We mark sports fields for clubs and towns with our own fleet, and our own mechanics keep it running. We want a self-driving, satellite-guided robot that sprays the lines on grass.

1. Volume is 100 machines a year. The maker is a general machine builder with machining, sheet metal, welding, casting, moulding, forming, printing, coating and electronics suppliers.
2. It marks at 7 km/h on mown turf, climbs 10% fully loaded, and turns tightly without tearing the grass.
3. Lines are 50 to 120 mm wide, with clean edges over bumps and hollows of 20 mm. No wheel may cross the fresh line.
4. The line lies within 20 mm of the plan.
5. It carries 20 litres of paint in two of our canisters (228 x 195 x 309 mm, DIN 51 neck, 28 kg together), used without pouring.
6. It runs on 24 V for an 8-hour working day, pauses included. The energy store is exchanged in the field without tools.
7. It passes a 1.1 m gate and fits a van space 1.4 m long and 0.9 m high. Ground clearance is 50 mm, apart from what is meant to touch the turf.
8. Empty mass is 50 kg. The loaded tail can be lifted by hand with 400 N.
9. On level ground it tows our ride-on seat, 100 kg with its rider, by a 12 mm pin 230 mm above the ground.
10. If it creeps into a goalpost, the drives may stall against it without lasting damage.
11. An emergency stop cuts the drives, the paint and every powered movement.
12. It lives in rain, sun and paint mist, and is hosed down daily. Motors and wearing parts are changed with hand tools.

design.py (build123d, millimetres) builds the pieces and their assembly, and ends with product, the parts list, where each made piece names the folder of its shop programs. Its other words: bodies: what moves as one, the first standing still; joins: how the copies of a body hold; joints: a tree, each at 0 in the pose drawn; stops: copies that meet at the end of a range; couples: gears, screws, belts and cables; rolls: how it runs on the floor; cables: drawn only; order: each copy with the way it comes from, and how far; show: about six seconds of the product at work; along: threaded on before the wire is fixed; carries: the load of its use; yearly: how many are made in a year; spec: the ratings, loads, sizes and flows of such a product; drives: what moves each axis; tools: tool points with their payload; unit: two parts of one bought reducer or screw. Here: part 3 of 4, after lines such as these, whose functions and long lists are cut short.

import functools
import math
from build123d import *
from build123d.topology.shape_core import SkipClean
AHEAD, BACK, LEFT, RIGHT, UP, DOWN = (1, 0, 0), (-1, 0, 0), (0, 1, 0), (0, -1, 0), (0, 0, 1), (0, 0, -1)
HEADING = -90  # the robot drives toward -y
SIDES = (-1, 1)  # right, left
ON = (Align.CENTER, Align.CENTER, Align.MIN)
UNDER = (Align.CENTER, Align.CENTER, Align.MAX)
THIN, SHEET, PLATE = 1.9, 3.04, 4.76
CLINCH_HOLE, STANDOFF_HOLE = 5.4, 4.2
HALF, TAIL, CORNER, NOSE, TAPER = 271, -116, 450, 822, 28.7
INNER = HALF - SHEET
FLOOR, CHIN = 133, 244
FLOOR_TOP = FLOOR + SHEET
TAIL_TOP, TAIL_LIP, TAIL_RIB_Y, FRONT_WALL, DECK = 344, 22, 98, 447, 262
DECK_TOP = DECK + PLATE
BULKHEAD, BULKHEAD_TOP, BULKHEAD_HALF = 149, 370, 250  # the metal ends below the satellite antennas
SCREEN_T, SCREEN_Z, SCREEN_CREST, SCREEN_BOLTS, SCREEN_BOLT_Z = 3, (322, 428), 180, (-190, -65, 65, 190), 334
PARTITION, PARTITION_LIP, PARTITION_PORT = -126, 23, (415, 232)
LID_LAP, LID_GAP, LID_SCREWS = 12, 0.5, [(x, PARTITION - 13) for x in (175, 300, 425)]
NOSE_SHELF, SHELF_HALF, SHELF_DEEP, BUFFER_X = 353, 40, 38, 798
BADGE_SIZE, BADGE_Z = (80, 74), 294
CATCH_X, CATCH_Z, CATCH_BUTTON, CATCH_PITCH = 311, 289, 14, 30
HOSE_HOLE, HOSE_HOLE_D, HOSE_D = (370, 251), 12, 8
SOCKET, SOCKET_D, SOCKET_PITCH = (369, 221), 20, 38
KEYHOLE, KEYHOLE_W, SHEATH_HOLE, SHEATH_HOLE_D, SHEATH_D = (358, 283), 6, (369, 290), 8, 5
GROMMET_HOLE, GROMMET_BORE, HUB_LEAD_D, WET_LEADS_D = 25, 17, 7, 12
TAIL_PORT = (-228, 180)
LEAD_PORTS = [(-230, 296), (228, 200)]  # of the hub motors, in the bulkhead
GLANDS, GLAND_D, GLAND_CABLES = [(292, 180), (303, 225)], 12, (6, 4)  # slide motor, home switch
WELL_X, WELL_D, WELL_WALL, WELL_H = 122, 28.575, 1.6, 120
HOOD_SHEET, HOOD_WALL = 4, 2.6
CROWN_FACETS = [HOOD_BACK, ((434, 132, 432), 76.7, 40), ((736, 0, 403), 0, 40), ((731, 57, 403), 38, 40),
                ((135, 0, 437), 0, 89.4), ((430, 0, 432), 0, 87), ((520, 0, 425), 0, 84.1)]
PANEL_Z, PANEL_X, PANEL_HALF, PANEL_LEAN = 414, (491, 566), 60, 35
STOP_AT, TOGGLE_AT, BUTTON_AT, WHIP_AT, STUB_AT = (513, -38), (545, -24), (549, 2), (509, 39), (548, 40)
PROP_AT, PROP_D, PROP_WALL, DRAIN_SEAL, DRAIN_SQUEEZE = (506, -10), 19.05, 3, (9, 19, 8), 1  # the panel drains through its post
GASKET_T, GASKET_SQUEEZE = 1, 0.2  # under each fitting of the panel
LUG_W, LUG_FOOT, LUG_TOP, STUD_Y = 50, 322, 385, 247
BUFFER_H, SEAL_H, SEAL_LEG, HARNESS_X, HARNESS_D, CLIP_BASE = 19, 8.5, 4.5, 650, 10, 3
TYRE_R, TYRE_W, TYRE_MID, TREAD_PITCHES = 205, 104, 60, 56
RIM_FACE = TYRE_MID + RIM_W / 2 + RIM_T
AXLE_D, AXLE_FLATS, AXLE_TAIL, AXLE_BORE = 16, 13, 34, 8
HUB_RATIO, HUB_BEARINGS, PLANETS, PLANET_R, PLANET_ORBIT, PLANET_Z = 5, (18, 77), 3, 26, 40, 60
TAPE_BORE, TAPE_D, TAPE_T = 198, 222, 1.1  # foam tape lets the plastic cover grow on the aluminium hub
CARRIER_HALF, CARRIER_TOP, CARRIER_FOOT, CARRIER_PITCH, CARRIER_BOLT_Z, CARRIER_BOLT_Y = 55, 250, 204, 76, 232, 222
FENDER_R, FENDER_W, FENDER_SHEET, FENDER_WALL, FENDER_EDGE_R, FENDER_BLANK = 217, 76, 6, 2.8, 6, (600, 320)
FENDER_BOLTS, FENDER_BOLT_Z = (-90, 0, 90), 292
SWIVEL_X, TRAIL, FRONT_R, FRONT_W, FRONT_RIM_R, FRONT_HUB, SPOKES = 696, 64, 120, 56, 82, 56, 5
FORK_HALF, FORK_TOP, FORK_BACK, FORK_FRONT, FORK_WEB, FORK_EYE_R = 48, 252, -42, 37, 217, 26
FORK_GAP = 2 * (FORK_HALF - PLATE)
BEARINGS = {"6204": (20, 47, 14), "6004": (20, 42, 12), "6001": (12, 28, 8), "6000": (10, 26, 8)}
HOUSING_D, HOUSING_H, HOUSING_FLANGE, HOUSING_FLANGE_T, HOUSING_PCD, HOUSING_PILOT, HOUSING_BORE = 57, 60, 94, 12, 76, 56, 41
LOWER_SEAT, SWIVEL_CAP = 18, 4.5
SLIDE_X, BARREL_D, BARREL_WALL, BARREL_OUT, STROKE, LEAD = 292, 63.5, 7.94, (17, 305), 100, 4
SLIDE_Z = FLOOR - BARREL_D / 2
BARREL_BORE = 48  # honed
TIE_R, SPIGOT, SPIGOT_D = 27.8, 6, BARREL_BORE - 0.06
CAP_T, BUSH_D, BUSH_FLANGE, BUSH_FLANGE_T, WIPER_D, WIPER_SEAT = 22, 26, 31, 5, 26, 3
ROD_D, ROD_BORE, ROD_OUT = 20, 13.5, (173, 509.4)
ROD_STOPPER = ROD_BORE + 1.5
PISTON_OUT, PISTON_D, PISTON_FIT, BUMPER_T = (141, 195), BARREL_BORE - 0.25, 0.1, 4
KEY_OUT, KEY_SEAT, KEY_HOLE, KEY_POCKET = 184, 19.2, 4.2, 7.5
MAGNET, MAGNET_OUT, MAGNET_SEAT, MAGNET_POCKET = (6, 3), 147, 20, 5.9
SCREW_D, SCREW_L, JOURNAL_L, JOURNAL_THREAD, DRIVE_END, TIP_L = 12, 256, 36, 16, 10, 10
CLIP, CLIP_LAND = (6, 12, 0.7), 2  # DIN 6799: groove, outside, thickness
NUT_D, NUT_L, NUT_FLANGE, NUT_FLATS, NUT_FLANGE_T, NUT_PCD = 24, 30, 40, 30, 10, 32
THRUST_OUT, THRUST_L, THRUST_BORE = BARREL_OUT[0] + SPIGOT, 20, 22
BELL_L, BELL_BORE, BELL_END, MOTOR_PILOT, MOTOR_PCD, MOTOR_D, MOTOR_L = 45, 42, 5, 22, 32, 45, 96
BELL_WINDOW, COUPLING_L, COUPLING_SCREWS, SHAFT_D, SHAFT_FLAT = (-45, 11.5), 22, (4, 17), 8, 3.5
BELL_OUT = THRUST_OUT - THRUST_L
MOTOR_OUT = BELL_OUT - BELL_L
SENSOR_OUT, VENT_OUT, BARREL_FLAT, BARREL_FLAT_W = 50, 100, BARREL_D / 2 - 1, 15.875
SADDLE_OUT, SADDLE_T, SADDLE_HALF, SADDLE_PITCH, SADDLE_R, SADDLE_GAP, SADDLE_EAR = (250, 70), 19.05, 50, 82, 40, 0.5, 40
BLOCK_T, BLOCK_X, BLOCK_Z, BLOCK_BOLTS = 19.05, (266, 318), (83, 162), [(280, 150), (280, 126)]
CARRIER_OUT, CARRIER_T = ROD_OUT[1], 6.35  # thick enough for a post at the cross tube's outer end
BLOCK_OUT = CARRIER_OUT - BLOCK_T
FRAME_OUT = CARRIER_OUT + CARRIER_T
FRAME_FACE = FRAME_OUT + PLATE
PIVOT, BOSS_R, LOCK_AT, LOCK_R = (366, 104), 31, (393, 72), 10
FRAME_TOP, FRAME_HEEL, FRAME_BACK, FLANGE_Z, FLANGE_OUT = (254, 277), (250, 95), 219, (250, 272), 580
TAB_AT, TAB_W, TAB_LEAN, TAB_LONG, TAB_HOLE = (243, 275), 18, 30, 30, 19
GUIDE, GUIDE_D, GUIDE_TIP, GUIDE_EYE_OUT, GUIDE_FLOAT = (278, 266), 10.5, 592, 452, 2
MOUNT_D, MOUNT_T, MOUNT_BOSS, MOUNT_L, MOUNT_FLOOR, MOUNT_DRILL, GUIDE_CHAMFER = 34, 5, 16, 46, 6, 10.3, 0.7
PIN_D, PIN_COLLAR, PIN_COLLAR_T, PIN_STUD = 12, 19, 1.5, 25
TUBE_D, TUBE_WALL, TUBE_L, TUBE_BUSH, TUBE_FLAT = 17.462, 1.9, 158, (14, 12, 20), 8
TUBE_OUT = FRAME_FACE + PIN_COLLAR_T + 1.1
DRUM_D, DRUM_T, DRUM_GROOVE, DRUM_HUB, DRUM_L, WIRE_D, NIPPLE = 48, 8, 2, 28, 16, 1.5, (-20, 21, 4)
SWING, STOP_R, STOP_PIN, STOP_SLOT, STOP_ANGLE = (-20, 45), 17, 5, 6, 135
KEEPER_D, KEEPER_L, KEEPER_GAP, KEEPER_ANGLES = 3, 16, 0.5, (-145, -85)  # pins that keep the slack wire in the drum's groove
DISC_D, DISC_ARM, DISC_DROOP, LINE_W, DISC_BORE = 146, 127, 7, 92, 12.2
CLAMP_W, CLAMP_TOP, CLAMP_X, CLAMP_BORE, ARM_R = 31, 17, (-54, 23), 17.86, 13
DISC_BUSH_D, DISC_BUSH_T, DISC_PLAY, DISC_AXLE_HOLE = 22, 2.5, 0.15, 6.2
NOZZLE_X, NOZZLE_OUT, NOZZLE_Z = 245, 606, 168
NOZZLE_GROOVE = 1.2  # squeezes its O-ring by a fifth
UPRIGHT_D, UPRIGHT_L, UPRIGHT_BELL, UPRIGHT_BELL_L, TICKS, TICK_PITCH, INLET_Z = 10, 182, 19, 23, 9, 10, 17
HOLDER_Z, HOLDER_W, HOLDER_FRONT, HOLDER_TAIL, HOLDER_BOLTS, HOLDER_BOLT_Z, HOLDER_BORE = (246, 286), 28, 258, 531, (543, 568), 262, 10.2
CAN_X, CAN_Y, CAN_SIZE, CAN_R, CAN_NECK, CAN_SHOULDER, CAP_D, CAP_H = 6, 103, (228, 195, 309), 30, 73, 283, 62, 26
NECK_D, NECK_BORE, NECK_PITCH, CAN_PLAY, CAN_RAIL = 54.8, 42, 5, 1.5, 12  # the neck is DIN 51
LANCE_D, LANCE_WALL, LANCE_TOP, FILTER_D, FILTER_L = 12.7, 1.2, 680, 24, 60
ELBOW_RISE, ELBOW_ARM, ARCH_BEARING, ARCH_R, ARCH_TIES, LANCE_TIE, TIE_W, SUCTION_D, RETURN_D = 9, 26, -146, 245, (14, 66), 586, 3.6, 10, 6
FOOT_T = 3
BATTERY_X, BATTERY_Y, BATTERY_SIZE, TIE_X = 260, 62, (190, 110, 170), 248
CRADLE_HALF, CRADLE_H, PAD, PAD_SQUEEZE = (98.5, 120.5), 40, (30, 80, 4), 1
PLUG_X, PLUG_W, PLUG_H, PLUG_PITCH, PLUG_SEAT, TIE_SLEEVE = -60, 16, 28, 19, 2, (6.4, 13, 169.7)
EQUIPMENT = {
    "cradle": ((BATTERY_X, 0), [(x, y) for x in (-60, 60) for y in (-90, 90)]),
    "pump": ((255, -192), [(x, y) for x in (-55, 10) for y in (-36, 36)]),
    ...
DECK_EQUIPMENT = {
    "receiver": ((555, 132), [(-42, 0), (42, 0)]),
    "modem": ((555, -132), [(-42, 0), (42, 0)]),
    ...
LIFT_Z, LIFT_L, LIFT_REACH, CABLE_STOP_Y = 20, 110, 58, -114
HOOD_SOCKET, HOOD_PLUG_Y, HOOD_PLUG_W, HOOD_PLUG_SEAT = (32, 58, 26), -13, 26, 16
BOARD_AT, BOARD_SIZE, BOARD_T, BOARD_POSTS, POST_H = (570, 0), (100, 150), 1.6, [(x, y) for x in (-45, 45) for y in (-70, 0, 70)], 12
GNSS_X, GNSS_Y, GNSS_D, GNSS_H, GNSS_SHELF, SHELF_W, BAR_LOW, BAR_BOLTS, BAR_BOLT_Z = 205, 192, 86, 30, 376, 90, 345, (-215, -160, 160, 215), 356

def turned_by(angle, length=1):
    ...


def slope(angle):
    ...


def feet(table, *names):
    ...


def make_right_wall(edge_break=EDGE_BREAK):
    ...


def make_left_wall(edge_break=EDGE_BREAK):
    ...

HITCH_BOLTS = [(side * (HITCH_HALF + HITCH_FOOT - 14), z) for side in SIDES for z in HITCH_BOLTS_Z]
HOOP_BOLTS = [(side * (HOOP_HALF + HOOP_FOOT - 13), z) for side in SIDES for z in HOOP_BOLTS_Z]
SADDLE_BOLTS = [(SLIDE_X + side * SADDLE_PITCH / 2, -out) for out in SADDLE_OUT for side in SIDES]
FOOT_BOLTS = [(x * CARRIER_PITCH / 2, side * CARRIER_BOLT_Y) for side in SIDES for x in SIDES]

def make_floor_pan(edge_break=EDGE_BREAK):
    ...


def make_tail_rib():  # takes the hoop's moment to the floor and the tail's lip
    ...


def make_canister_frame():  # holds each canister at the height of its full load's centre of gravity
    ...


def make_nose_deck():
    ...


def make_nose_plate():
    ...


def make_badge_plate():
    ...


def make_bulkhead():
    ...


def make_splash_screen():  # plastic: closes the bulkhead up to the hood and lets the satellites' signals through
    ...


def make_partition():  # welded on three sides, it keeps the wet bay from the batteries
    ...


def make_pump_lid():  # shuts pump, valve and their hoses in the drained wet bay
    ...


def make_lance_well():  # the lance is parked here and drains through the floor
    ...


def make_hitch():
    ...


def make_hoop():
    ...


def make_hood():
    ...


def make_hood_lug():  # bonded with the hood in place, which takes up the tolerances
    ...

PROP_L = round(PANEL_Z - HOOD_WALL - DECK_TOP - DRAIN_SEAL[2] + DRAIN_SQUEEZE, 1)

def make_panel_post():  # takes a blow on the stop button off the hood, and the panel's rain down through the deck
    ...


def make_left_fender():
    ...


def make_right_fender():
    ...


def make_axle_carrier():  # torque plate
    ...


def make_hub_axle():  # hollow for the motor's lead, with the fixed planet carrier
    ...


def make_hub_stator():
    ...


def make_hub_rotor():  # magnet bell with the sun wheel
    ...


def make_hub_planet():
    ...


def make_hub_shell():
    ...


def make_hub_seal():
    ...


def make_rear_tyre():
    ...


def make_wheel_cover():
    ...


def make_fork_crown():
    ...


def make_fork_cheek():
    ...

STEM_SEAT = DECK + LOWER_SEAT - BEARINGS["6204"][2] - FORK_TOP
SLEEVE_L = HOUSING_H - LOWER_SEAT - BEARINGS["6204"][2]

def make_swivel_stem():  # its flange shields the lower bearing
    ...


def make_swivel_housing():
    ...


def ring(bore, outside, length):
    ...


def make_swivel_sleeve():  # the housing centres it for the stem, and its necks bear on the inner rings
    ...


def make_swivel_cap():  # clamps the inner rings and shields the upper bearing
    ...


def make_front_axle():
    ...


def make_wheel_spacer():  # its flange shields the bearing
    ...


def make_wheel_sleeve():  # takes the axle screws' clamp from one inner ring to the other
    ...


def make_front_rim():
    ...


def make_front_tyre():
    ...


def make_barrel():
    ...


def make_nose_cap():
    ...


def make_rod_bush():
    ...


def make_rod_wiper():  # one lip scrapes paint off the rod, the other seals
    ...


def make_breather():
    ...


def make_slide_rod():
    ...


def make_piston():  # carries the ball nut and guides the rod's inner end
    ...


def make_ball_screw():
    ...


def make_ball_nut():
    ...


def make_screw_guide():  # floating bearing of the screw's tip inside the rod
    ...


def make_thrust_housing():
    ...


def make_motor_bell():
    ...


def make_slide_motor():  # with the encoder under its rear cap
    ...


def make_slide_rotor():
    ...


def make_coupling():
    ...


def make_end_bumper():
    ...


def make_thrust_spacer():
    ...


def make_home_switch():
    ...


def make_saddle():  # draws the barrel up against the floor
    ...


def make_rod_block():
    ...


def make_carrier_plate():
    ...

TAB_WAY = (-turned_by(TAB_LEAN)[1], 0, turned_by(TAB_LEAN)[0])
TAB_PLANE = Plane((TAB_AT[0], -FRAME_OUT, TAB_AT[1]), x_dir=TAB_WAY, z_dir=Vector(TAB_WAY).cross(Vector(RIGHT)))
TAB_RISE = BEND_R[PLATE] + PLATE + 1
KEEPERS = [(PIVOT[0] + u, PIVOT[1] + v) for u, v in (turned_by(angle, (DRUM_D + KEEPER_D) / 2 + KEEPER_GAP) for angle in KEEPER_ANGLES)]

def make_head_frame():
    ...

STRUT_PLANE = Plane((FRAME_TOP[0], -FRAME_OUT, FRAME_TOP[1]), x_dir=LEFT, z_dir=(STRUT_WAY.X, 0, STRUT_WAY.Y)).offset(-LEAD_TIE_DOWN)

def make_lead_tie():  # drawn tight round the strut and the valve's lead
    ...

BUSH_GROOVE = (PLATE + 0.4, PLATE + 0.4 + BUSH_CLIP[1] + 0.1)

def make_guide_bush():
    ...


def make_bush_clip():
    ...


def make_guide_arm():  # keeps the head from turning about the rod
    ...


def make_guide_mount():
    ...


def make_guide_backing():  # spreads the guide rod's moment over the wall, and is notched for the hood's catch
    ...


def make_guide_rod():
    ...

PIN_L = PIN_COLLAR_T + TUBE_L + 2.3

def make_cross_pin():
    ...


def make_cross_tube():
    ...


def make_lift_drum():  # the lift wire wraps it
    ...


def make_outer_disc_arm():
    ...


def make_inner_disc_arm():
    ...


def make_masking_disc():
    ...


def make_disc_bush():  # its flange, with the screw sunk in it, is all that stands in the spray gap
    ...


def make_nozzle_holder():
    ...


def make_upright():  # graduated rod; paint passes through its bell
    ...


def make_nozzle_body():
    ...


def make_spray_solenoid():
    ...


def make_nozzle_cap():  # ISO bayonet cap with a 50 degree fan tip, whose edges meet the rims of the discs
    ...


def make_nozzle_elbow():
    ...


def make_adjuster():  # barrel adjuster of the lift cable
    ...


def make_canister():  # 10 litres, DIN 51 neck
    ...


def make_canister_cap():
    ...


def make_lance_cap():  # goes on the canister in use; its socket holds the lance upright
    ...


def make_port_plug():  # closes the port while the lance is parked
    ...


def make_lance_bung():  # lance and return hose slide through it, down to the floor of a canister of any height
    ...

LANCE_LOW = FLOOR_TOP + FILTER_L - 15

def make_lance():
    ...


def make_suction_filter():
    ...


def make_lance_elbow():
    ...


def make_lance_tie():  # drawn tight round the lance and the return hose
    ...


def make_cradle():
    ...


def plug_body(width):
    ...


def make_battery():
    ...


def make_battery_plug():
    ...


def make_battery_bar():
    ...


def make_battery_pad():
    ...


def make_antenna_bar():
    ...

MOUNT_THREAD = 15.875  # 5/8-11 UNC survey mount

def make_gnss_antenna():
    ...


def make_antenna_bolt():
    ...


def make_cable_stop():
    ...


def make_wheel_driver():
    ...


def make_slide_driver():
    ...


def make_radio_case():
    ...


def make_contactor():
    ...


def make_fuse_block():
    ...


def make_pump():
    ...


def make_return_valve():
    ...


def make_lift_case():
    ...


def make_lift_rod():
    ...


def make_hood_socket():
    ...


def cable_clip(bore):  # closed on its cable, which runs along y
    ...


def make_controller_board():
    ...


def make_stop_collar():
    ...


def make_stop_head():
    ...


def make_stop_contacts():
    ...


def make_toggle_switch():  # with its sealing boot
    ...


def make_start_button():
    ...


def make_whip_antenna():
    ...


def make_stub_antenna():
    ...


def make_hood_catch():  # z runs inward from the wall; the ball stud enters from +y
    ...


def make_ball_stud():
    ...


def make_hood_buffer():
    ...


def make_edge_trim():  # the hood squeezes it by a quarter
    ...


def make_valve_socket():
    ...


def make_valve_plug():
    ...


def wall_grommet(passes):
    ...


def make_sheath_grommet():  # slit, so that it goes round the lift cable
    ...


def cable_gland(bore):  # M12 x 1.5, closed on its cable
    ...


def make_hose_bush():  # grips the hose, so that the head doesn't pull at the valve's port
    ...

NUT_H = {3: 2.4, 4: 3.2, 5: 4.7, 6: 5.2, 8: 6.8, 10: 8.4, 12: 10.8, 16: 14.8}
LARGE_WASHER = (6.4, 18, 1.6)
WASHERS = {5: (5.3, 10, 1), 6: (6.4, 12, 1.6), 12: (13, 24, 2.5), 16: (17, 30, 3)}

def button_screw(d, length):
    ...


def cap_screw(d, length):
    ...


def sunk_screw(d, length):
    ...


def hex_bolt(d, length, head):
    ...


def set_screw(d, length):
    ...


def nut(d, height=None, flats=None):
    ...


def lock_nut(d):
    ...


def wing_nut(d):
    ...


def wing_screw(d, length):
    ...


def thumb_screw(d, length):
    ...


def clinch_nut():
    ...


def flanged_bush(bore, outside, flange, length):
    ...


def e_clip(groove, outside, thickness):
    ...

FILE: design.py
def bearing_rings(name):
    bore, outside, width = BEARINGS[name]
    race = bore + 0.32 * (outside - bore)
    return ring(bore, race, width), ring(race + 0.6, outside, width)


def o_ring(bore, cord):
    with BuildPart() as part:
        Torus((bore + cord) / 2, cord / 2)
    return part.part


def rod(d, length, align):
    with BuildPart() as part:
        Cylinder(d / 2, length, align=align)
    return part.part


# ---------------------------------------------------------------- places

def at(ahead=0, left=0, up=0, way=UP, across=None):
    """Puts a piece's origin there, with its z along way."""
    return Rot(0, 0, HEADING) * Plane((ahead, left, up), x_dir=across or (LEFT if abs(way[0]) == 1 else AHEAD), z_dir=way).location


def point(ahead, left, up):
    return [round(v, 3) for v in Vector(ahead, left, up).rotate(Axis.Z, HEADING)]


def on_wall(side, ahead, up, proud=0, facing=1):
    return at(ahead, side * (HALF + proud), up, (0, side * facing, 0))


def on_hub(side, proud=0):
    return on_wall(side, 0, TYRE_R, proud)


def on_slide(out, way=RIGHT):
    return at(SLIDE_X, -out, SLIDE_Z, way)


def on_head(place, out, way=RIGHT):
    return at(place[0], -out, place[1], way)


def on_tube():
    return on_head(PIVOT, TUBE_OUT) * Rot(0, 0, DISC_DROOP)


def on_front_axle(side, left, facing=1):
    return at(SWIVEL_X - TRAIL, side * left, FRONT_R, (0, side * facing, 0))


def on_arm(side):
    return at(PIVOT[0], side * ARM_INSIDE - NOZZLE_OUT, PIVOT[1]) * Rot(0, -DISC_DROOP, 0)


def on_disc(side, inward, facing=-1):
    return on_arm(side) * Plane((-DISC_ARM, -side * inward, 0), x_dir=AHEAD, z_dir=(0, side * facing, 0)).location


def on_clamp(side, up):
    return on_arm(side) * Location((0, side * (SHEET - CLAMP_W / 2), up))


def around(radius, start=0):
    return [Location((*turned_by(start + 90 * k, radius), 0)) for k in range(4)]


def stands(name):
    return at(*EQUIPMENT[name][0], FLOOR_TOP) if name in EQUIPMENT else at(*DECK_EQUIPMENT[name][0], DECK_TOP)


def battery_pole(side, pole, rise=0):
    return BATTERY_X + PLUG_X, side * BATTERY_Y + pole * PLUG_PITCH / 2, BATTERY_TOP + PLUG_SEAT + rise


def planet_place(side, k):
    u, v = turned_by(360 / PLANETS * k, PLANET_ORBIT)
    return u, side * (HALF + PLANET_Z), TYRE_R + v


UNITS = [name for name in EQUIPMENT if name != "cradle"]
PANEL_BACK = PANEL_Z - HOOD_WALL
FITTING_Z = PANEL_Z + GASKET_T - GASKET_SQUEEZE
(CROWN_X, _, CROWN_Z), _, CROWN_LEAN = CROWN_FACETS[-1]
UNDER_CROWN = -Vector(turned_by(CROWN_LEAN)[0], 0, turned_by(CROWN_LEAN)[1])
HARNESS_CLIP = Vector(HARNESS_X, 0, CROWN_Z - (HARNESS_X - CROWN_X) / slope(CROWN_LEAN)) + UNDER_CROWN * HOOD_WALL
LEAD_CLIPS = [(215, 20), (215, 150)]  # of the home switch's lead, under the floor
ARM_INSIDE = LINE_W / 2 + THIN + DISC_PLAY + LARGE_WASHER[2]
DISC_HUB = LARGE_WASHER[2] + THIN + 2 * DISC_PLAY + DISC_BUSH_T
BATTERY_Z = FLOOR_TOP + THIN
BATTERY_TOP = BATTERY_Z + BATTERY_SIZE[2]
BAR_Z = BATTERY_TOP + PAD[2] - PAD_SQUEEZE
TIE_TAIL, TIE_L = 8, 200
CAP_Z = FLOOR_TOP + CAN_SHOULDER + 2
PORT_Z, BUNG_Z = CAP_Z + CAP_H - 1, FLOOR_TOP + WELL_H + SHEET
BOARD_Z = DECK + POST_H
ADJUSTER = TAB_PLANE.from_local_coords((TAB_RISE, TAB_HOLE))
LIFT_X = DECK_EQUIPMENT["lift"][0][0]
LANCE_WAY = (*turned_by(ARCH_BEARING), 0)
COUPLING_OUT = THRUST_OUT - JOURNAL_L - 0.5
FLAT_WAY = (turned_by(BELL_WINDOW[0])[0], 0, turned_by(BELL_WINDOW[0])[1])
DISC_X, DISC_Z = PIVOT[0] - turned_by(DISC_DROOP, DISC_ARM)[0], PIVOT[1] - turned_by(DISC_DROOP, DISC_ARM)[1]

if __name__ == "__main__":
    hub_inner, hub_outer = bearing_rings("6004")
    swivel_inner, swivel_outer = bearing_rings("6204")
    wheel_inner, wheel_outer = bearing_rings("6001")
    thrust_inner, thrust_outer = bearing_rings("6000")
    swivel_seats = [at(SWIVEL_X, 0, z) for z in (FORK_TOP + STEM_SEAT, DECK + LOWER_SEAT + SLEEVE_L)]
    thrust_seats = [on_slide(out) for out in (BELL_OUT, THRUST_OUT - BEARINGS["6000"][2])]
    radio_case, battery_plug, large_washer = make_radio_case(), make_battery_plug(), ring(*LARGE_WASHER)
    adjusters = [(at(*ADJUSTER, TAB_WAY, LEFT), PLATE), (at(LIFT_X, CABLE_STOP_Y, DECK_TOP + LIFT_Z, RIGHT), SHEET)]

    def copies(piece, places):
        return [place * piece for place in places]

    assembly = Compound(children=[
        at() * make_floor_pan(),  # Floor pan-1
        at() * make_right_wall(),  # Right wall-1
        at() * make_left_wall(),  # Left wall-1
        at() * make_nose_deck(),  # Nose deck-1
        at() * make_nose_plate(),  # Nose plate-1
        at() * make_bulkhead(),  # Bulkhead-1
        at() * make_partition(),  # Partition-1
        at(WELL_X, 0, FLOOR_TOP) * make_lance_well(),  # Lance well-1
        at(0, 0, FLOOR_TOP + WELL_H) * make_canister_frame(),  # Canister frame-1
        *copies(make_tail_rib(), [at(0, side * TAIL_RIB_Y, 0, RIGHT) for side in SIDES]),  # Tail rib
        at() * make_splash_screen(),  # Splash screen-1
        *copies(large_washer, [at(BULKHEAD - SCREEN_T, y, SCREEN_BOLT_Z, BACK) for y in SCREEN_BOLTS]),  # Screen washer
        *copies(button_screw(5, 16), [at(BULKHEAD - SCREEN_T - LARGE_WASHER[2], y, SCREEN_BOLT_Z, BACK) for y in SCREEN_BOLTS]),  # Screen screw
        *copies(lock_nut(5), [at(BULKHEAD + SHEET, y, SCREEN_BOLT_Z, AHEAD) for y in SCREEN_BOLTS]),  # Screen nut
        at(NOSE, 0, BADGE_Z, AHEAD) * make_badge_plate(),  # Badge plate-1
        *copies(clinch_nut(), [at(x, y, FLOOR, DOWN) for x, y in feet(EQUIPMENT)]),  # Floor nut
        *copies(clinch_nut(), [at(x, y, DECK, DOWN) for x, y in feet(DECK_EQUIPMENT)]),  # Deck nut
        *copies(ring(3, STANDOFF_HOLE, POST_H), [at(BOARD_AT[0] + x, BOARD_AT[1] + y, DECK) for x, y in BOARD_POSTS]),  # Board post
        *copies(wall_grommet(GROMMET_BORE), [at(x, *TAIL_PORT, AHEAD) for x in (TAIL, BULKHEAD)]),  # Grommet
        *copies(wall_grommet(HUB_LEAD_D), [at(BULKHEAD, *place, AHEAD) for place in LEAD_PORTS]),  # Lead grommet
        at(PARTITION_PORT[0], PARTITION, PARTITION_PORT[1], LEFT) * wall_grommet(WET_LEADS_D),  # Partition grommet-1
        at(*GLANDS[0], FLOOR_TOP) * cable_gland(GLAND_CABLES[0]),  # Motor gland-1
        at(*GLANDS[1], FLOOR_TOP) * cable_gland(GLAND_CABLES[1]),  # Switch gland-1
        *copies(nut(GLAND_D, 2.8, 15), [at(*place, FLOOR, DOWN) for place in GLANDS]),  # Gland nut
        at() * make_hitch(),  # Hitch-1
        at() * make_hoop(),  # Hoop-1
        *copies(button_screw(6, 16), [at(TAIL + SHEET, y, z, AHEAD) for y, z in HITCH_BOLTS + HOOP_BOLTS]),  # Tail screw
        *copies(lock_nut(6), [at(TAIL - SHEET, y, z, BACK) for y, z in HITCH_BOLTS + HOOP_BOLTS]),  # Tail nut

        *copies(make_axle_carrier(), [at(across=(side, 0, 0)) for side in SIDES]),  # Axle carrier
        *copies(button_screw(8, 20), [on_wall(side, x * CARRIER_PITCH / 2, CARRIER_BOLT_Z) for side in SIDES for x in SIDES]),  # Carrier wall screw
        *copies(lock_nut(8), [on_wall(side, x * CARRIER_PITCH / 2, CARRIER_BOLT_Z, -SHEET - PLATE, -1) for side in SIDES for x in SIDES]),  # Carrier wall nut
        *copies(button_screw(8, 20), [at(x, y, FLOOR_TOP + PLATE) for x, y in FOOT_BOLTS]),  # Carrier foot screw
        *copies(lock_nut(8), [at(x, y, FLOOR, DOWN) for x, y in FOOT_BOLTS]),  # Carrier foot nut
        at(0, -HALF, TYRE_R) * make_right_fender(),  # Right fender-1
        at(0, HALF, TYRE_R) * make_left_fender(),  # Left fender-1
        *copies(large_washer, [on_wall(side, x, FENDER_BOLT_Z, FENDER_WALL) for side in SIDES for x in FENDER_BOLTS]),  # Fender washer
        *copies(button_screw(6, 16), [on_wall(side, x, FENDER_BOLT_Z, FENDER_WALL + LARGE_WASHER[2]) for side in SIDES for x in FENDER_BOLTS]),  # Fender screw
        *copies(lock_nut(6), [on_wall(side, x, FENDER_BOLT_Z, -SHEET, -1) for side in SIDES for x in FENDER_BOLTS]),  # Fender nut
        *copies(make_hub_axle(), [on_hub(side) for side in SIDES]),  # Hub axle
        *copies(make_hub_stator(), [on_hub(side) for side in SIDES]),  # Hub stator
        *copies(make_hub_rotor(), [on_hub(side) for side in SIDES]),  # Hub rotor
        *copies(make_hub_planet(), [at(*planet_place(side, k), (0, side, 0)) for side in SIDES for k in range(PLANETS)]),  # Hub planet
        *copies(hub_inner, [on_hub(side, z) for side in SIDES for z in HUB_BEARINGS]),  # Hub bearing inner ring
        *copies(hub_outer, [on_hub(side, z) for side in SIDES for z in HUB_BEARINGS]),  # Hub bearing outer ring
        *copies(make_hub_seal(), [on_hub(side) for side in SIDES]),  # Hub seal
        *copies(make_hub_shell(), [on_hub(side) for side in SIDES]),  # Hub shell
        *copies(make_rear_tyre(), [on_hub(side, TYRE_MID) for side in SIDES]),  # Rear tyre
        *copies(ring(TAPE_BORE, TAPE_D, TAPE_T), [on_hub(side, RIM_FACE) for side in SIDES]),  # Cover tape
        *copies(make_wheel_cover(), [on_hub(side, RIM_FACE + TAPE_T) for side in SIDES]),  # Wheel cover
        *copies(ring(*WASHERS[16]), [on_wall(side, 0, TYRE_R, -SHEET - PLATE, -1) for side in SIDES]),  # Axle washer
        *copies(lock_nut(16), [on_wall(side, 0, TYRE_R, -SHEET - PLATE - WASHERS[16][2], -1) for side in SIDES]),  # Axle nut

        at(SWIVEL_X, 0, DECK) * make_swivel_housing(),  # Swivel housing-1
        *copies(button_screw(8, 16), [at(SWIVEL_X, 0, DECK, DOWN) * place for place in around(HOUSING_PCD / 2, 45)]),  # Housing screw
        *copies(swivel_inner, swivel_seats),  # Swivel bearing inner ring
        *copies(swivel_outer, swivel_seats),  # Swivel bearing outer ring
        at(SWIVEL_X, 0, DECK + LOWER_SEAT) * make_swivel_sleeve(),  # Swivel sleeve-1
        at(SWIVEL_X, 0, FORK_TOP) * make_swivel_stem(),  # Swivel stem-1
        at(SWIVEL_X, 0, FORK_TOP - PLATE, DOWN) * ring(*WASHERS[12]),  # Stem washer-1
        at(SWIVEL_X, 0, DECK + HOUSING_H) * make_swivel_cap(),  # Swivel cap-1
        at(SWIVEL_X, 0, DECK + HOUSING_H + SWIVEL_CAP) * lock_nut(12),  # Stem nut-1
        at(SWIVEL_X, 0, FORK_TOP - PLATE - WASHERS[12][2], DOWN) * hex_bolt(12, 25, 7.5),  # Stem bolt-1
        at(SWIVEL_X) * make_fork_crown(),  # Fork crown-1
        *copies(make_fork_cheek(), [at(SWIVEL_X, side * (FORK_HALF - PLATE / 2), 0, RIGHT) for side in SIDES]),  # Fork cheek
        on_front_axle(1, -FORK_GAP / 2) * make_front_axle(),  # Front axle-1
        on_front_axle(1, BEARINGS["6001"][2] - FRONT_HUB / 2) * make_wheel_sleeve(),  # Wheel sleeve-1
        *copies(make_wheel_spacer(), [on_front_axle(side, FRONT_HUB / 2) for side in SIDES]),  # Wheel spacer
        *copies(button_screw(8, 20), [on_front_axle(side, FORK_HALF) for side in SIDES]),  # Front axle screw
        *copies(wheel_inner, [on_front_axle(side, FRONT_HUB / 2, -1) for side in SIDES]),  # Wheel bearing inner ring
        *copies(wheel_outer, [on_front_axle(side, FRONT_HUB / 2, -1) for side in SIDES]),  # Wheel bearing outer ring
        on_front_axle(-1, 0) * make_front_rim(),  # Front rim-1
        on_front_axle(-1, 0) * make_front_tyre(),  # Front tyre-1

        on_slide(BARREL_OUT[0]) * make_barrel(),  # Barrel-1
        *copies(make_saddle(), [on_slide(out) for out in SADDLE_OUT]),  # Saddle
        *copies(button_screw(6, 16), [at(x, y, FLOOR_TOP) for x, y in SADDLE_BOLTS]),  # Saddle screw
        on_slide(BARREL_OUT[1]) * make_nose_cap(),  # Nose cap-1
        on_slide(BARREL_OUT[1] + CAP_T) * make_rod_bush(),  # Rod bush-1

        on_slide(BARREL_OUT[1] + CAP_T + BUSH_FLANGE_T - WIPER_SEAT) * make_rod_wiper(),  # Rod wiper-1
        *copies(cap_screw(4, 30), [on_slide(BARREL_OUT[1] + CAP_T) * place for place in around(TIE_R)]),  # Cap screw
        *copies(make_end_bumper(), [on_slide(THRUST_OUT), on_slide(BARREL_OUT[1] - SPIGOT, LEFT)]),  # End bumper
        on_slide(BELL_OUT) * make_thrust_housing(),  # Thrust housing-1
        *copies(thrust_inner, thrust_seats),  # Thrust bearing inner ring
        *copies(thrust_outer, thrust_seats),  # Thrust bearing outer ring
        *copies(make_thrust_spacer(), [on_slide(BELL_OUT + BEARINGS["6000"][2]), on_slide(BELL_OUT, LEFT)]),  # Thrust spacer
        on_slide(BELL_OUT - THRUST_L + 2 * BEARINGS["6000"][2], LEFT) * lock_nut(10),  # Thrust nut-1
        on_slide(THRUST_OUT) * make_ball_screw(),  # Ball screw-1
        on_slide(THRUST_OUT + SCREW_L) * make_screw_guide(),  # Screw guide-1
        on_slide(THRUST_OUT + SCREW_L + TIP_L + 0.02) * e_clip(*CLIP),  # Tip clip-1
        at(SLIDE_X, -COUPLING_OUT, SLIDE_Z, LEFT, FLAT_WAY) * make_coupling(),  # Coupling-1
        *copies(set_screw(4, 6), [at(SLIDE_X, z - COUPLING_OUT, SLIDE_Z, FLAT_WAY, LEFT) * Location((0, 0, SHAFT_FLAT + 6)) for z in COUPLING_SCREWS]),  # Coupling screw
        on_slide(MOTOR_OUT) * make_motor_bell(),  # Motor bell-1
        at(SLIDE_X, -MOTOR_OUT - BELL_WINDOW[1], SLIDE_Z, FLAT_WAY, LEFT) * Location((0, 0, BARREL_D / 2 - 1)) * set_screw(8, 8),  # Bell plug-1
        on_slide(MOTOR_OUT) * make_slide_motor(),  # Slide motor-1
        on_slide(MOTOR_OUT) * make_slide_rotor(),  # Slide rotor-1
        *copies(cap_screw(4, 10), [on_slide(MOTOR_OUT + BELL_END) * place for place in around(MOTOR_PCD / 2, 45)]),  # Motor screw
        *copies(cap_screw(4, 70), [on_slide(MOTOR_OUT, LEFT) * place for place in around(TIE_R)]),  # Tie screw
        at(SLIDE_X - BARREL_BORE / 2 - 0.5, -SENSOR_OUT, SLIDE_Z, BACK) * make_home_switch(),  # Home switch-1
        at(SLIDE_X - BARREL_FLAT, -SENSOR_OUT, SLIDE_Z, BACK) * nut(8, 4),  # Switch nut-1
        at(SLIDE_X - BARREL_FLAT, -VENT_OUT, SLIDE_Z, BACK) * make_breather(),  # Breather-1
        *copies(cable_clip(GLAND_CABLES[1]), [at(*place, FLOOR, DOWN) for place in LEAD_CLIPS]),  # Lead clip
        on_slide(PISTON_OUT[0]) * make_ball_nut(),  # Ball nut-1
        on_slide(PISTON_OUT[0]) * make_piston(),  # Piston-1
        *copies(cap_screw(4, 20), [on_slide(PISTON_OUT[0] - NUT_FLANGE_T, LEFT) * place for place in around(NUT_PCD / 2, 45)]),  # Piston screw
        *copies(cap_screw(4, 12), [at(SLIDE_X, -KEY_OUT, SLIDE_Z + side * KEY_SEAT, (0, 0, side)) for side in SIDES]),  # Key screw
        at(SLIDE_X - MAGNET_SEAT, -MAGNET_OUT, SLIDE_Z, BACK) * rod(*MAGNET, ON),  # Home magnet-1
        on_slide(ROD_OUT[0]) * make_slide_rod(),  # Slide rod-1
        on_slide(BLOCK_OUT, LEFT) * rod(ROD_STOPPER, 10, ON),  # Rod stopper-1

        on_slide(BLOCK_OUT) * make_rod_block(),  # Rod block-1
        at(SLIDE_X, -BLOCK_OUT - BLOCK_T / 2, BLOCK_Z[0], DOWN) * button_screw(6, 40),  # Cross screw-1
        on_head((0, 0), CARRIER_OUT) * make_carrier_plate(),  # Carrier plate-1
        at() * make_guide_arm(),  # Guide arm-1
        *copies(button_screw(6, 40), [on_head(place, FRAME_OUT) for place in BLOCK_BOLTS]),  # Block screw
        *copies(lock_nut(6), [on_head(place, BLOCK_OUT - PLATE, LEFT) for place in BLOCK_BOLTS]),  # Block nut
        on_head(GUIDE, GUIDE_EYE_OUT, LEFT) * make_guide_bush(),  # Guide bush-1
        on_head(GUIDE, GUIDE_EYE_OUT - BUSH_GROOVE[0] - 0.02, LEFT) * make_bush_clip(),  # Bush clip-1
        on_head(GUIDE, HALF) * make_guide_mount(),  # Guide mount-1
        on_head(GUIDE, INNER - SHEET) * make_guide_backing(),  # Guide backing-1
        on_head(GUIDE, INNER - SHEET, LEFT) * button_screw(6, 25),  # Mount screw-1
        on_head(GUIDE, HALF + MOUNT_FLOOR) * make_guide_rod(),  # Guide rod-1
        on_head(GUIDE, GUIDE_TIP) * ring(*WASHERS[5]),  # Guide washer-1
        on_head(GUIDE, GUIDE_TIP + WASHERS[5][2]) * button_screw(5, 10),  # Guide screw-1
        at() * make_head_frame(),  # Head frame-1
        at() * STRUT_PLANE.location * make_lead_tie(),  # Lead tie-1
        on_head(LOCK_AT, CARRIER_OUT, LEFT) * button_screw(5, 20),  # Lock screw-1
        on_head(LOCK_AT, FRAME_FACE) * Rot(0, 0, 40) * wing_nut(5),  # Lock wing nut-1
        on_head(PIVOT, FRAME_FACE) * make_cross_pin(),  # Cross pin-1
        on_head(PIVOT, CARRIER_OUT, LEFT) * lock_nut(10),  # Pin nut-1
        on_head(PIVOT, FRAME_FACE + PIN_L) * large_washer,  # Pin washer-1
        on_head(PIVOT, FRAME_FACE + PIN_L + LARGE_WASHER[2]) * button_screw(6, 12),  # Pin screw-1
        on_tube() * make_cross_tube(),  # Cross tube-1
        *copies(flanged_bush(PIN_D, TUBE_BUSH[0], TUBE_BUSH[2], TUBE_BUSH[1]), [on_head(PIVOT, TUBE_OUT), on_head(PIVOT, TUBE_OUT + TUBE_L, LEFT)]),  # Tube bush
        on_head(PIVOT, TUBE_OUT) * make_lift_drum(),  # Lift drum-1
        on_head(PIVOT, FRAME_OUT + 0.5) * Location((*turned_by(STOP_ANGLE, STOP_R), 0)) * ring(STOP_PIN - 2, STOP_PIN + 0.08, 14),  # Stop pin-1
        *copies(ring(KEEPER_D - 1.2, KEEPER_D + 0.08, KEEPER_L), [on_head(place, FRAME_OUT + 0.3) for place in KEEPERS]),  # Keeper pin
        on_tube() * Location((0, TUBE_FLAT + 6, (DRUM_T + DRUM_L) / 2), (-90, 0, 0)) * set_screw(4, 6),  # Drum screw-1
        on_arm(-1) * make_outer_disc_arm(),  # Outer disc arm-1
        on_arm(1) * make_inner_disc_arm(),  # Inner disc arm-1
        *copies(nut(6), [on_clamp(side, CLAMP_TOP) for side in SIDES]),  # Clamp nut
        *copies(thumb_screw(6, 16), [on_clamp(side, TUBE_FLAT + 16) for side in SIDES]),  # Clamp screw
        *copies(make_disc_bush(), [on_disc(side, DISC_HUB, 1) for side in SIDES]),  # Disc bush
        *copies(make_masking_disc(), [on_disc(side, LARGE_WASHER[2] + DISC_PLAY) for side in SIDES]),  # Masking disc
        *copies(large_washer, [on_disc(side, 0) for side in SIDES]),  # Disc washer
        *copies(lock_nut(6), [on_disc(side, -SHEET, 1) for side in SIDES]),  # Disc nut
        *copies(sunk_screw(6, 20), [on_disc(side, DISC_HUB) for side in SIDES]),  # Disc screw
        at() * make_nozzle_holder(),  # Nozzle holder-1
        *copies(button_screw(5, 16), [at(FRAME_BACK + 2 * PLATE, -out, HOLDER_BOLT_Z, AHEAD) for out in HOLDER_BOLTS]),  # Holder screw
        *copies(wing_nut(5), [at(FRAME_BACK, -out, HOLDER_BOLT_Z, BACK, UP) for out in HOLDER_BOLTS]),  # Holder wing nut
        at(FRAME_BACK + 2 * PLATE, -NOZZLE_OUT, sum(HOLDER_Z) / 2, AHEAD) * nut(6),  # Height nut-1
        at(NOZZLE_X - UPRIGHT_D / 2 - 20, -NOZZLE_OUT, sum(HOLDER_Z) / 2, BACK, UP) * wing_screw(6, 20),  # Height screw-1
        at(NOZZLE_X, -NOZZLE_OUT, NOZZLE_Z) * make_upright(),  # Upright-1
        at(NOZZLE_X, -NOZZLE_OUT, NOZZLE_Z - NOZZLE_GROOVE / 2) * o_ring(10, 1.5),  # Nozzle seal-1
        at(NOZZLE_X, -NOZZLE_OUT, NOZZLE_Z) * make_nozzle_body(),  # Nozzle body-1
        at(NOZZLE_X - 36, -NOZZLE_OUT, NOZZLE_Z - 14, BACK) * make_spray_solenoid(),  # Spray solenoid-1
        at(NOZZLE_X, -NOZZLE_OUT, NOZZLE_Z - 36) * make_nozzle_cap(),  # Nozzle cap-1
        at(NOZZLE_X + UPRIGHT_BELL / 2, -NOZZLE_OUT, NOZZLE_Z + INLET_Z, AHEAD, UP) * make_nozzle_elbow(),  # Nozzle elbow-1
        *copies(make_adjuster(), [place for place, _ in adjusters]),  # Adjuster
        *copies(nut(6, 3.2), [place * Location((0, 0, z)) for place, gauge in adjusters for z in (0, -gauge - 3.2)]),  # Adjuster nut
        on_wall(-1, *SHEATH_HOLE, 0, -1) * make_sheath_grommet(),  # Sheath grommet-1
        on_wall(-1, *SOCKET, -SHEET) * make_valve_socket(),  # Valve socket-1
        on_wall(-1, *HOSE_HOLE, -SHEET) * make_hose_bush(),  # Hose bush-1
        on_wall(-1, *SOCKET) * make_valve_plug(),  # Valve plug-1
        *copies(button_screw(3, 8), [on_wall(-1, SOCKET[0] + x * SOCKET_PITCH / 2, SOCKET[1]) for x in SIDES]),  # Socket screw

        stands("cradle") * make_cradle(),  # Cradle-1
        *copies(button_screw(4, 8), [at(x, y, BATTERY_Z) for x, y in feet(EQUIPMENT, "cradle")]),  # Cradle screw
        *copies(make_battery(), [at(BATTERY_X, side * BATTERY_Y, BATTERY_Z) for side in SIDES]),  # Battery
        *copies(battery_plug, [at(*battery_pole(side, 1)) for side in SIDES]),  # Plus plug
        *copies(battery_plug, [at(*battery_pole(side, -1)) for side in SIDES]),  # Minus plug
        at(TIE_X, 0, FLOOR - TIE_TAIL + TIE_L) * rod(6, TIE_L, UNDER),  # Battery rod-1
        *copies(nut(6), [at(TIE_X, 0, FLOOR, DOWN), at(TIE_X, 0, FLOOR_TOP)]),  # Rod nut
        at(TIE_X, 0, FLOOR_TOP + NUT_H[6]) * ring(*TIE_SLEEVE),  # Rod sleeve-1
        at(TIE_X, 0, BAR_Z) * make_battery_bar(),  # Battery bar-1
        *copies(make_battery_pad(), [at(TIE_X, side * (BATTERY_Y - 5), BAR_Z) for side in SIDES]),  # Battery pad
        at(TIE_X, 0, BAR_Z + THIN, across=LEFT) * wing_nut(6),  # Battery wing nut-1
        stands("pump") * make_pump(),  # Pump-1
        stands("valve") * make_return_valve(),  # Return valve-1
        at(0, 0, DECK_TOP) * make_pump_lid(),  # Pump lid-1
        *copies(clinch_nut(), [at(*place, DECK_TOP - SHEET, DOWN) for place in LID_SCREWS]),  # Lid nut
        *copies(button_screw(4, 10), [at(*place, DECK_TOP + THIN) for place in LID_SCREWS]),  # Lid screw
        *copies(make_wheel_driver(), [stands("right driver"), stands("left driver")]),  # Wheel driver
        stands("slide driver") * make_slide_driver(),  # Slide driver-1
        stands("contactor") * make_contactor(),  # Contactor-1
        stands("fuses") * make_fuse_block(),  # Fuse block-1
        *copies(button_screw(4, 10), [at(x, y, FLOOR_TOP + FOOT_T) for x, y in feet(EQUIPMENT, *UNITS)]),  # Floor screw
        stands("receiver") * radio_case,  # RTK receiver-1
        stands("modem") * radio_case,  # Radio modem-1
        stands("lift") * make_lift_case(),  # Lift actuator-1
        stands("lift") * make_lift_rod(),  # Lift rod-1
        stands("cable stop") * make_cable_stop(),  # Cable stop-1
        stands("hood socket") * make_hood_socket(),  # Hood socket-1
        stands("hood socket") * Location((0, HOOD_PLUG_Y, HOOD_PLUG_SEAT)) * plug_body(HOOD_PLUG_W),  # Hood plug-1
        *copies(button_screw(4, 12), [at(x, y, DECK_TOP + (SHEET if name == "cable stop" else FOOT_T)) for name in DECK_EQUIPMENT for x, y in feet(DECK_EQUIPMENT, name)]),  # Deck screw
        at(*BOARD_AT, BOARD_Z) * make_controller_board(),  # Controller board-1
        *copies(button_screw(3, 8), [at(BOARD_AT[0] + x, BOARD_AT[1] + y, BOARD_Z + BOARD_T) for x, y in BOARD_POSTS]),  # Board screw
        at() * make_antenna_bar(),  # Antenna bar-1
        *copies(button_screw(5, 16), [at(BULKHEAD, y, BAR_BOLT_Z, BACK) for y in BAR_BOLTS]),  # Bar screw
        *copies(lock_nut(5), [at(BULKHEAD + 2 * SHEET, y, BAR_BOLT_Z, AHEAD) for y in BAR_BOLTS]),  # Bar nut
        *copies(make_gnss_antenna(), [at(GNSS_X, side * GNSS_Y, GNSS_SHELF) for side in SIDES]),  # Satellite antenna
        *copies(make_antenna_bolt(), [at(GNSS_X, side * GNSS_Y, GNSS_SHELF - SHEET, DOWN) for side in SIDES]),  # Antenna bolt

        at() * make_hood(),  # Hood-1
        *copies(make_hood_lug(), [at(CATCH_X, across=(side, 0, 0)) for side in SIDES]),  # Hood lug
        *copies(make_ball_stud(), [at(CATCH_X, side * STUD_Y, LUG_FOOT) for side in SIDES]),  # Ball stud
        *copies(lock_nut(5), [at(CATCH_X, side * STUD_Y, LUG_FOOT + THIN) for side in SIDES]),  # Stud nut
        *copies(make_hood_catch(), [at(CATCH_X, side * INNER, CATCH_Z, (0, -side, 0), (side, 0, 0)) for side in SIDES]),  # Hood catch
        *copies(button_screw(4, 12), [on_wall(side, CATCH_X + x * CATCH_PITCH / 2, CATCH_Z) for side in SIDES for x in SIDES]),  # Catch screw
        at(*PROP_AT, DECK_TOP) * make_panel_post(),  # Panel post-1
        at(*PROP_AT, DECK_TOP + PROP_L) * ring(*DRAIN_SEAL),  # Drain seal-1
        at(BUFFER_X, 0, NOSE_SHELF) * make_hood_buffer(),  # Hood buffer-1
        at(*HARNESS_CLIP, tuple(UNDER_CROWN), LEFT) * cable_clip(HARNESS_D),  # Harness clip-1
        at(BULKHEAD - SCREEN_T, 0, SCREEN_Z[1]) * make_edge_trim(),  # Edge trim-1
        at(*STOP_AT, PANEL_Z) * ring(22, 32, GASKET_T),  # Stop gasket-1
        at(*TOGGLE_AT, PANEL_Z) * ring(6, 14, GASKET_T),  # Switch gasket-1
        at(*BUTTON_AT, PANEL_Z) * ring(16, 19, GASKET_T),  # Button gasket-1
        at(*WHIP_AT, PANEL_Z) * ring(12, 16, GASKET_T),  # Whip gasket-1
        at(*STUB_AT, PANEL_Z) * ring(6, 9, GASKET_T),  # Stub gasket-1
        at(*STOP_AT, FITTING_Z) * make_stop_collar(),  # Stop collar-1
        at(*STOP_AT, FITTING_Z) * make_stop_head(),  # Stop head-1
        at(*STOP_AT, FITTING_Z) * make_stop_contacts(),  # Stop contacts-1
        at(*STOP_AT, PANEL_BACK, DOWN) * ring(22, 29, 6),  # Stop nut-1
        at(*TOGGLE_AT, FITTING_Z) * make_toggle_switch(),  # Main switch-1
        at(*BUTTON_AT, FITTING_Z) * make_start_button(),  # Start button-1
        at(*WHIP_AT, FITTING_Z) * make_whip_antenna(),  # Whip antenna-1
        at(*STUB_AT, FITTING_Z) * make_stub_antenna(),  # Stub antenna-1
        *copies(nut(6, 3.2), [at(*place, PANEL_BACK, DOWN) for place in (TOGGLE_AT, STUB_AT)]),  # Small panel nut
        at(*BUTTON_AT, PANEL_BACK, DOWN) * nut(16, 3, 19),  # Button nut-1
        at(*WHIP_AT, PANEL_BACK, DOWN) * nut(12, 6),  # Whip nut-1

        *copies(make_canister(), [at(CAN_X, side * CAN_Y, FLOOR_TOP) for side in SIDES]),  # Canister
        at(CAN_X + CAN_NECK, CAN_Y, CAP_Z) * make_canister_cap(),  # Canister cap-1
        at(CAN_X + CAN_NECK, -CAN_Y, CAP_Z) * make_lance_cap(),  # Lance cap-1
        at(CAN_X + CAN_NECK, -CAN_Y, PORT_Z) * make_port_plug(),  # Port plug-1
        at(WELL_X, 0, BUNG_Z, across=LANCE_WAY) * make_lance_bung(),  # Lance bung-1
        at(WELL_X, 0, FLOOR_TOP) * make_suction_filter(),  # Suction filter-1
        at(WELL_X, 0, LANCE_LOW) * make_lance(),  # Lance-1
        at(WELL_X, 0, LANCE_TOP, across=LANCE_WAY) * make_lance_elbow(),  # Lance elbow-1
        at(WELL_X, 0, LANCE_TIE, across=LANCE_WAY) * make_lance_tie(),  # Lance tie-1
    ])


# ---------------------------------------------------------------- product

WHITE, RED, STEEL, BLACK_ALU, BARE_ALU = "#e6e8e6 paint", "#e0200f plastic", "stainless steel", "#1d1d1f anodised", "aluminium"
SHEET_ALU, BAR_ALU, STAINLESS, TURNED_STAINLESS, HARD_STAINLESS = "aluminium 5052-H32", "aluminium 6061-T6", "stainless steel 304", "stainless steel 303", "stainless steel 420"
HUB = "geared brushless hub motor wheel 24 V 350 W with Hall sensors, planetary reducer 5:1 and tyre 4.80/4.00-8"
FRONT_WHEEL = "pneumatic wheel 240 x 56 on a spoked, glass-filled polypropylene rim"
BALL_SCREW = "ball screw and nut 12 x 4, thread 256 long"
SERVO = "brushless servo motor 45 mm, 24 V 100 W, 0.3 N m, 3000 rpm, with encoder, sealed to IP67"
NOZZLE = "nozzle body with solenoid shut-off valve 24 V 6 W, brass M10 x 1 stud and bayonet cap"
LIFT = "self-locking miniature linear actuator 24 V 8 W, 150 N, 15 mm/s, stroke 30, with adjustable end switches"
STOP = "emergency stop button 22 mm, 40 mm low head, twist release, 2 NC, 24 V 6 A"
CONNECTOR = "sealed 4-pole flange socket with brass M3 inserts and keyed plug"
HOOD_CONNECTOR = "sealed hybrid connector, 8 poles 6 A and 2 coaxial: surface socket and keyed, latching plug"
BATTERY = "lithium battery pack 24 V 25 Ah with protection board, thermistor and keyed sockets"
CANISTER = "paint canister 10 l with DIN 51 cap"


def thread(male, d, pitch, start, end):
    return {"male": male, "d": d, "pitch": pitch, "from": list(start), "to": list(end)}


def axial(male, d, pitch, z0, z1, x=0, y=0):
    return thread(male, d, pitch, (x, y, z0), (x, y, z1))


def made(material, finish, *threads):
    return {"material": material, "finish": finish, **({"threads": list(threads)} if threads else {})}


def bought(name, material, finish, grams, *threads):
    return {"bought": name, "grams": grams, **made(material, finish, *threads)}


def standard(name, *pieces):
    return {piece: {"bought": name, "finish": STEEL} for piece in pieces}


def names(piece, *numbers):
    """Copies of a piece: 1 to n, or those listed."""
    return [f"{piece}-{k}" for k in (range(1, numbers[0] + 1) if len(numbers) == 1 else numbers)]


def one(*pieces):
    return [f"{piece}-1" for piece in pieces]


def rings(bearing, k):
    return [f"{bearing} inner ring-{k}", f"{bearing} outer ring-{k}"]


MADE = {
    **{piece: made(SHEET_ALU, WHITE) for piece in ("Floor pan", "Right wall", "Left wall", "Nose deck", "Nose plate", "Bulkhead", "Partition", "Canister frame", "Tail rib", "Badge plate")},
    **{piece: made(SHEET_ALU, BARE_ALU) for piece in ("Cradle", "Battery bar", "Antenna bar", "Cable stop", "Hood lug", "Pump lid")},
    **{piece: made(STAINLESS, STEEL) for piece in ("Hitch", "Hoop", "Axle carrier", "Fork crown", "Fork cheek", "Carrier plate", "Guide arm", "Guide backing", "Head frame", "Outer disc arm", "Inner disc arm", "Masking disc", "Nozzle holder", "Cross tube", "Lance")},
    **{piece: made(TURNED_STAINLESS, STEEL) for piece in ("Swivel stem", "Front axle", "Thrust spacer", "Guide mount", "Upright")},
    **{piece: made(BAR_ALU, BLACK_ALU) for piece in ("Barrel", "Saddle", "Nose cap", "Thrust housing", "Motor bell")},
    **{piece: made(BAR_ALU, BARE_ALU) for piece in ("Swivel housing", "Swivel sleeve", "Swivel cap", "Wheel spacer", "Wheel sleeve", "Rod block", "Lift drum")},
    **{piece: made(BAR_ALU, WHITE) for piece in ("Lance well", "Panel post")},
    "Guide rod": made(HARD_STAINLESS, "blackened steel"),
    "Cross pin": made(HARD_STAINLESS, STEEL),
    "Slide rod": made(HARD_STAINLESS, STEEL),
    "Piston": made("acetal (POM)", "white plastic"),
    "Guide bush": made("acetal (POM)", "light grey plastic"),
    "Screw guide": made("acetal (POM)", "white plastic"),
    "Rod bush": made("phosphor bronze", "bronze"),
    "Disc bush": made("phosphor bronze", "bronze"),
    "End bumper": made("rubber NBR", "black rubber"),
    "Hood": made("ASA", RED),
    "Right fender": made("ASA", "#f0f0f0 plastic"),
    "Left fender": made("ASA", "#f0f0f0 plastic"),
    "Splash screen": made("ASA", "#f0f0f0 plastic"),
    "Lance bung": made("PA12", "white plastic"),
    "Wheel cover": made("ASA", "#2b2e30 plastic"),
    "Controller board": made("FR4", "green"),
}

CAP_THREAD = axial(False, NECK_D, NECK_PITCH, 0, CAP_H - 4)
BOUGHT = {
    "Hub axle": bought(HUB, "steel", "bright steel", 450, axial(True, AXLE_D, 2, -AXLE_TAIL, -6)),
    "Hub stator": bought(HUB, "copper", "copper", 1300),
    "Hub rotor": bought(HUB, "steel", "grey steel", 800),
    "Hub planet": bought(HUB, "pa6", "white plastic", 45),
    "Hub bearing inner ring": bought(HUB, "bearing steel", "bright steel", 25),
    "Hub bearing outer ring": bought(HUB, "bearing steel", "bright steel", 45),
    "Hub seal": bought(HUB, "rubber", "black rubber", 8),
    "Hub shell": bought(HUB, "aluminium", "black paint", 1900),
    "Rear tyre": bought(HUB, "rubber", "black rubber", 2000),
    "Front rim": bought(FRONT_WHEEL, "PP-GF30", "black plastic", 340),
    "Front tyre": bought(FRONT_WHEEL, "rubber", "black rubber", 520),
    "Ball screw": bought(BALL_SCREW, "bearing steel", "bright steel", 250, axial(True, 10, 1, -JOURNAL_L, JOURNAL_THREAD - JOURNAL_L)),
    "Ball nut": bought(BALL_SCREW, "bearing steel", "grey steel", 137),
    "Coupling": bought("set screw jaw coupling 20 x 22, bores 8", "aluminium", "aluminium", 18, *[thread(False, 4, 0.7, (10, 0, z), (SHAFT_D / 2, 0, z)) for z in COUPLING_SCREWS]),
    "Slide motor": bought(SERVO, "aluminium", "black paint", 440, *[axial(False, 4, 0.7, 0, -7, *turned_by(45 + 90 * k, MOTOR_PCD / 2)) for k in range(4)]),
    "Slide rotor": bought(SERVO, "steel", "bright steel", 210),
    "Home switch": bought("magnetic proximity switch M8, 24 V, range 10 mm", "stainless steel", STEEL, 15, axial(True, 8, 1, 0, 30)),
    "Home magnet": {"bought": "MAGNET 6x3", "finish": "nickel"},
    "Rod stopper": bought("rubber stopper 15 x 10", "rubber EPDM", "black rubber", 2),
    "Stop pin": bought("slotted spring pin ISO 8752 5 x 14", "stainless steel", STEEL, 1.4),
    "Keeper pin": bought("slotted spring pin ISO 8752 3 x 16", "stainless steel", STEEL, 0.6),
    "Nozzle seal": {"bought": "ORING 10x1.5", "material": "rubber EPDM"},
    "Breather": bought("membrane vent plug M8, IP67", "stainless steel", STEEL, 7, axial(True, 8, 1.25, 0, -6)),
    "Cover tape": bought("die-cut ring of double-sided acrylic foam tape 222 x 198 x 1.1", "foam", "dark grey rubber", 6),
    "Lead clip": bought("bonded cable clip for 4 mm", "pa6", "black plastic", 1.3),
    "Harness clip": bought("bonded cable clamp for 10 mm", "pa6", "black plastic", 2.4),
    "Bush clip": {**bought("shaft circlip DIN 471 16 x 1, groove 15.2 x 1.1", "stainless spring steel 301", STEEL, 0.8), "flexible": True},  # pliers spread it
    "Tube bush": bought("flanged plastic bush 12 x 14 x 12", "acetal (POM)", "#b98a4a plastic", 1),
    **{piece: bought("large washer 6.4 x 18 x 1.6", "stainless steel", STEEL, 3) for piece in ("Pin washer", "Disc washer", "Fender washer", "Screen washer")},
    "Clamp screw": bought("knurled thumb screw M6 x 16", "stainless steel", STEEL, 9, axial(True, 6, 1, 0, -16)),
    "Height screw": bought("wing screw M6 x 20", "stainless steel", STEEL, 11, axial(True, 6, 1, 0, -20)),
    "Nozzle body": bought(NOZZLE, "pp", "black plastic", 35, axial(True, 10, 1, 0, 10)),
    "Spray solenoid": bought(NOZZLE, "steel", "black plastic", 130),
    "Nozzle cap": bought(NOZZLE, "acetal (POM)", "#b3121a plastic", 10),
    "Nozzle elbow": bought("45 degree push-in elbow, M6 taper thread, for 8 mm hose", "brass", "brass", 14, axial(True, 6, 1, 0, -5)),
    "Adjuster": bought("Bowden cable barrel adjuster M6", "stainless steel", STEEL, 7, axial(True, 6, 1, 8, -10)),
    "Valve socket": bought(CONNECTOR, "pa6", "black plastic", 14, *[axial(False, 3, 0.5, 0, -5, x * SOCKET_PITCH / 2) for x in SIDES]),
    "Valve plug": bought(CONNECTOR, "pa6", "black plastic", 22),
    "Hose bush": bought("snap-in strain relief bush 12 x 8 x 3", "PA6", "#f0f0f0 plastic", 1),
    "Grommet": bought("rubber grommet 25 x 17 x 3", "rubber EPDM", "black rubber", 3),
    "Lead grommet": bought("slit rubber grommet 25 x 7 x 3", "rubber EPDM", "black rubber", 5),
    "Partition grommet": bought("slit rubber grommet 25 x 12 x 3", "rubber EPDM", "black rubber", 4),
    "Sheath grommet": bought("slit rubber grommet 8 x 5 x 3", "rubber EPDM", "black rubber", 0.5),
    **{piece: {"bought": "GLAND M12", "finish": "black plastic"} for piece in ("Motor gland", "Switch gland")},
    "Gland nut": bought("hex lock nut M12x1.5, 15 across flats, 2.8 high", "brass", "nickel", 2.3, axial(False, GLAND_D, 1.5, 0, 2.8)),
    "Battery pad": bought("self-adhesive sponge rubber pad 30 x 80 x 4", "foam", "black rubber", 3),
    "Battery": bought(BATTERY, "abs", "#22262c plastic", 4450),
    "Plus plug": bought("keyed single-pole plug 60 A, red", "pa6", "#c0281e plastic", 15),
    "Minus plug": bought("keyed single-pole plug 60 A, black", "pa6", "black plastic", 15),
    "Rod sleeve": bought("nylon tube 13 x 6.4, 169.7 long", "pa6", "white plastic", 18),
    "Pump": bought("diaphragm pump 24 V 60 W, 3 l/min, 5 bar, with inlet strainer and rubber feet", "pp", "black plastic", 1250),
    "Return valve": bought("solenoid return valve 24 V 6 W with pressure relief and push-in ports", "pp", "dark grey plastic", 260),
    "Wheel driver": bought("brushless motor driver 24 V, 20 A, 40 A peak, CAN, with brake chopper; shorts the windings when its supply is cut", "aluminium", "#2a4f86 paint", 260),
    "Slide driver": bought("servo driver 24 V, 6 A, 15 A peak, CAN", "aluminium", "#2a4f86 paint", 160),
    "Contactor": bought("sealed contactor 100 A with mirror contact, coil 24 V 4 W", "pa6", "black plastic", 220),
    "Fuse block": bought("fuse and bus block 24 V with ideal diodes: 2 x 40 A in, 2 x 30 A, 10 A and 5 A out", "pa6", "dark grey plastic", 170),
    "RTK receiver": bought("dual-antenna RTK receiver with inertial unit, 5 V 2 W", "aluminium", "grey paint", 150),
    "Radio modem": bought("UHF and WLAN radio modem 5 V 3 W", "aluminium", "grey paint", 140),
    "Lift actuator": bought(LIFT, "pa6", "black plastic", 120),
    "Lift rod": bought(LIFT, "aluminium", "aluminium", 15),
    "Satellite antenna": bought("multi-band GNSS antenna with TNC socket, 5/8-11 UNC mount", "asa", "white plastic", 170, axial(False, MOUNT_THREAD, 2.309, 0, 16)),
    "Antenna bolt": bought("hexagon bolt 5/8-11 UNC x 5/8", "stainless steel", STEEL, 60, axial(True, MOUNT_THREAD, 2.309, 0, -MOUNT_THREAD)),
    "Ball stud": bought("ball stud 10, M5", "stainless steel", STEEL, 13, axial(True, 5, 0.8, 0, 10)),
    "Hood catch": bought("push-button ball catch for a 10 mm stud", "acetal (POM)", "black plastic", 40, *[axial(False, 4, 0.7, 0, 12, x * CATCH_PITCH / 2) for x in SIDES]),
    "Hood buffer": bought("self-adhesive rubber buffer 18 x 19", "rubber EPDM", "black rubber", 4),
    "Drain seal": bought("soft rubber ring 9 x 19 x 8, 40 Shore A", "rubber EPDM", "black rubber", 2),
    **{f"{fitting} gasket": bought(f"panel sealing washer {size} x 1", "rubber EPDM", "black rubber", grams)
       for fitting, size, grams in (("Stop", "22 x 32", 0.5), ("Switch", "6 x 14", 0.15), ("Button", "16 x 19", 0.1), ("Whip", "12 x 16", 0.1), ("Stub", "6 x 9", 0.05))},
    "Hood socket": bought(HOOD_CONNECTOR, "pa6", "dark grey plastic", 50),
    "Hood plug": bought(HOOD_CONNECTOR, "pa6", "black plastic", 30),
    "Edge trim": bought("sponge EPDM edge seal for 3 mm sheet", "foam", "black rubber", 30),
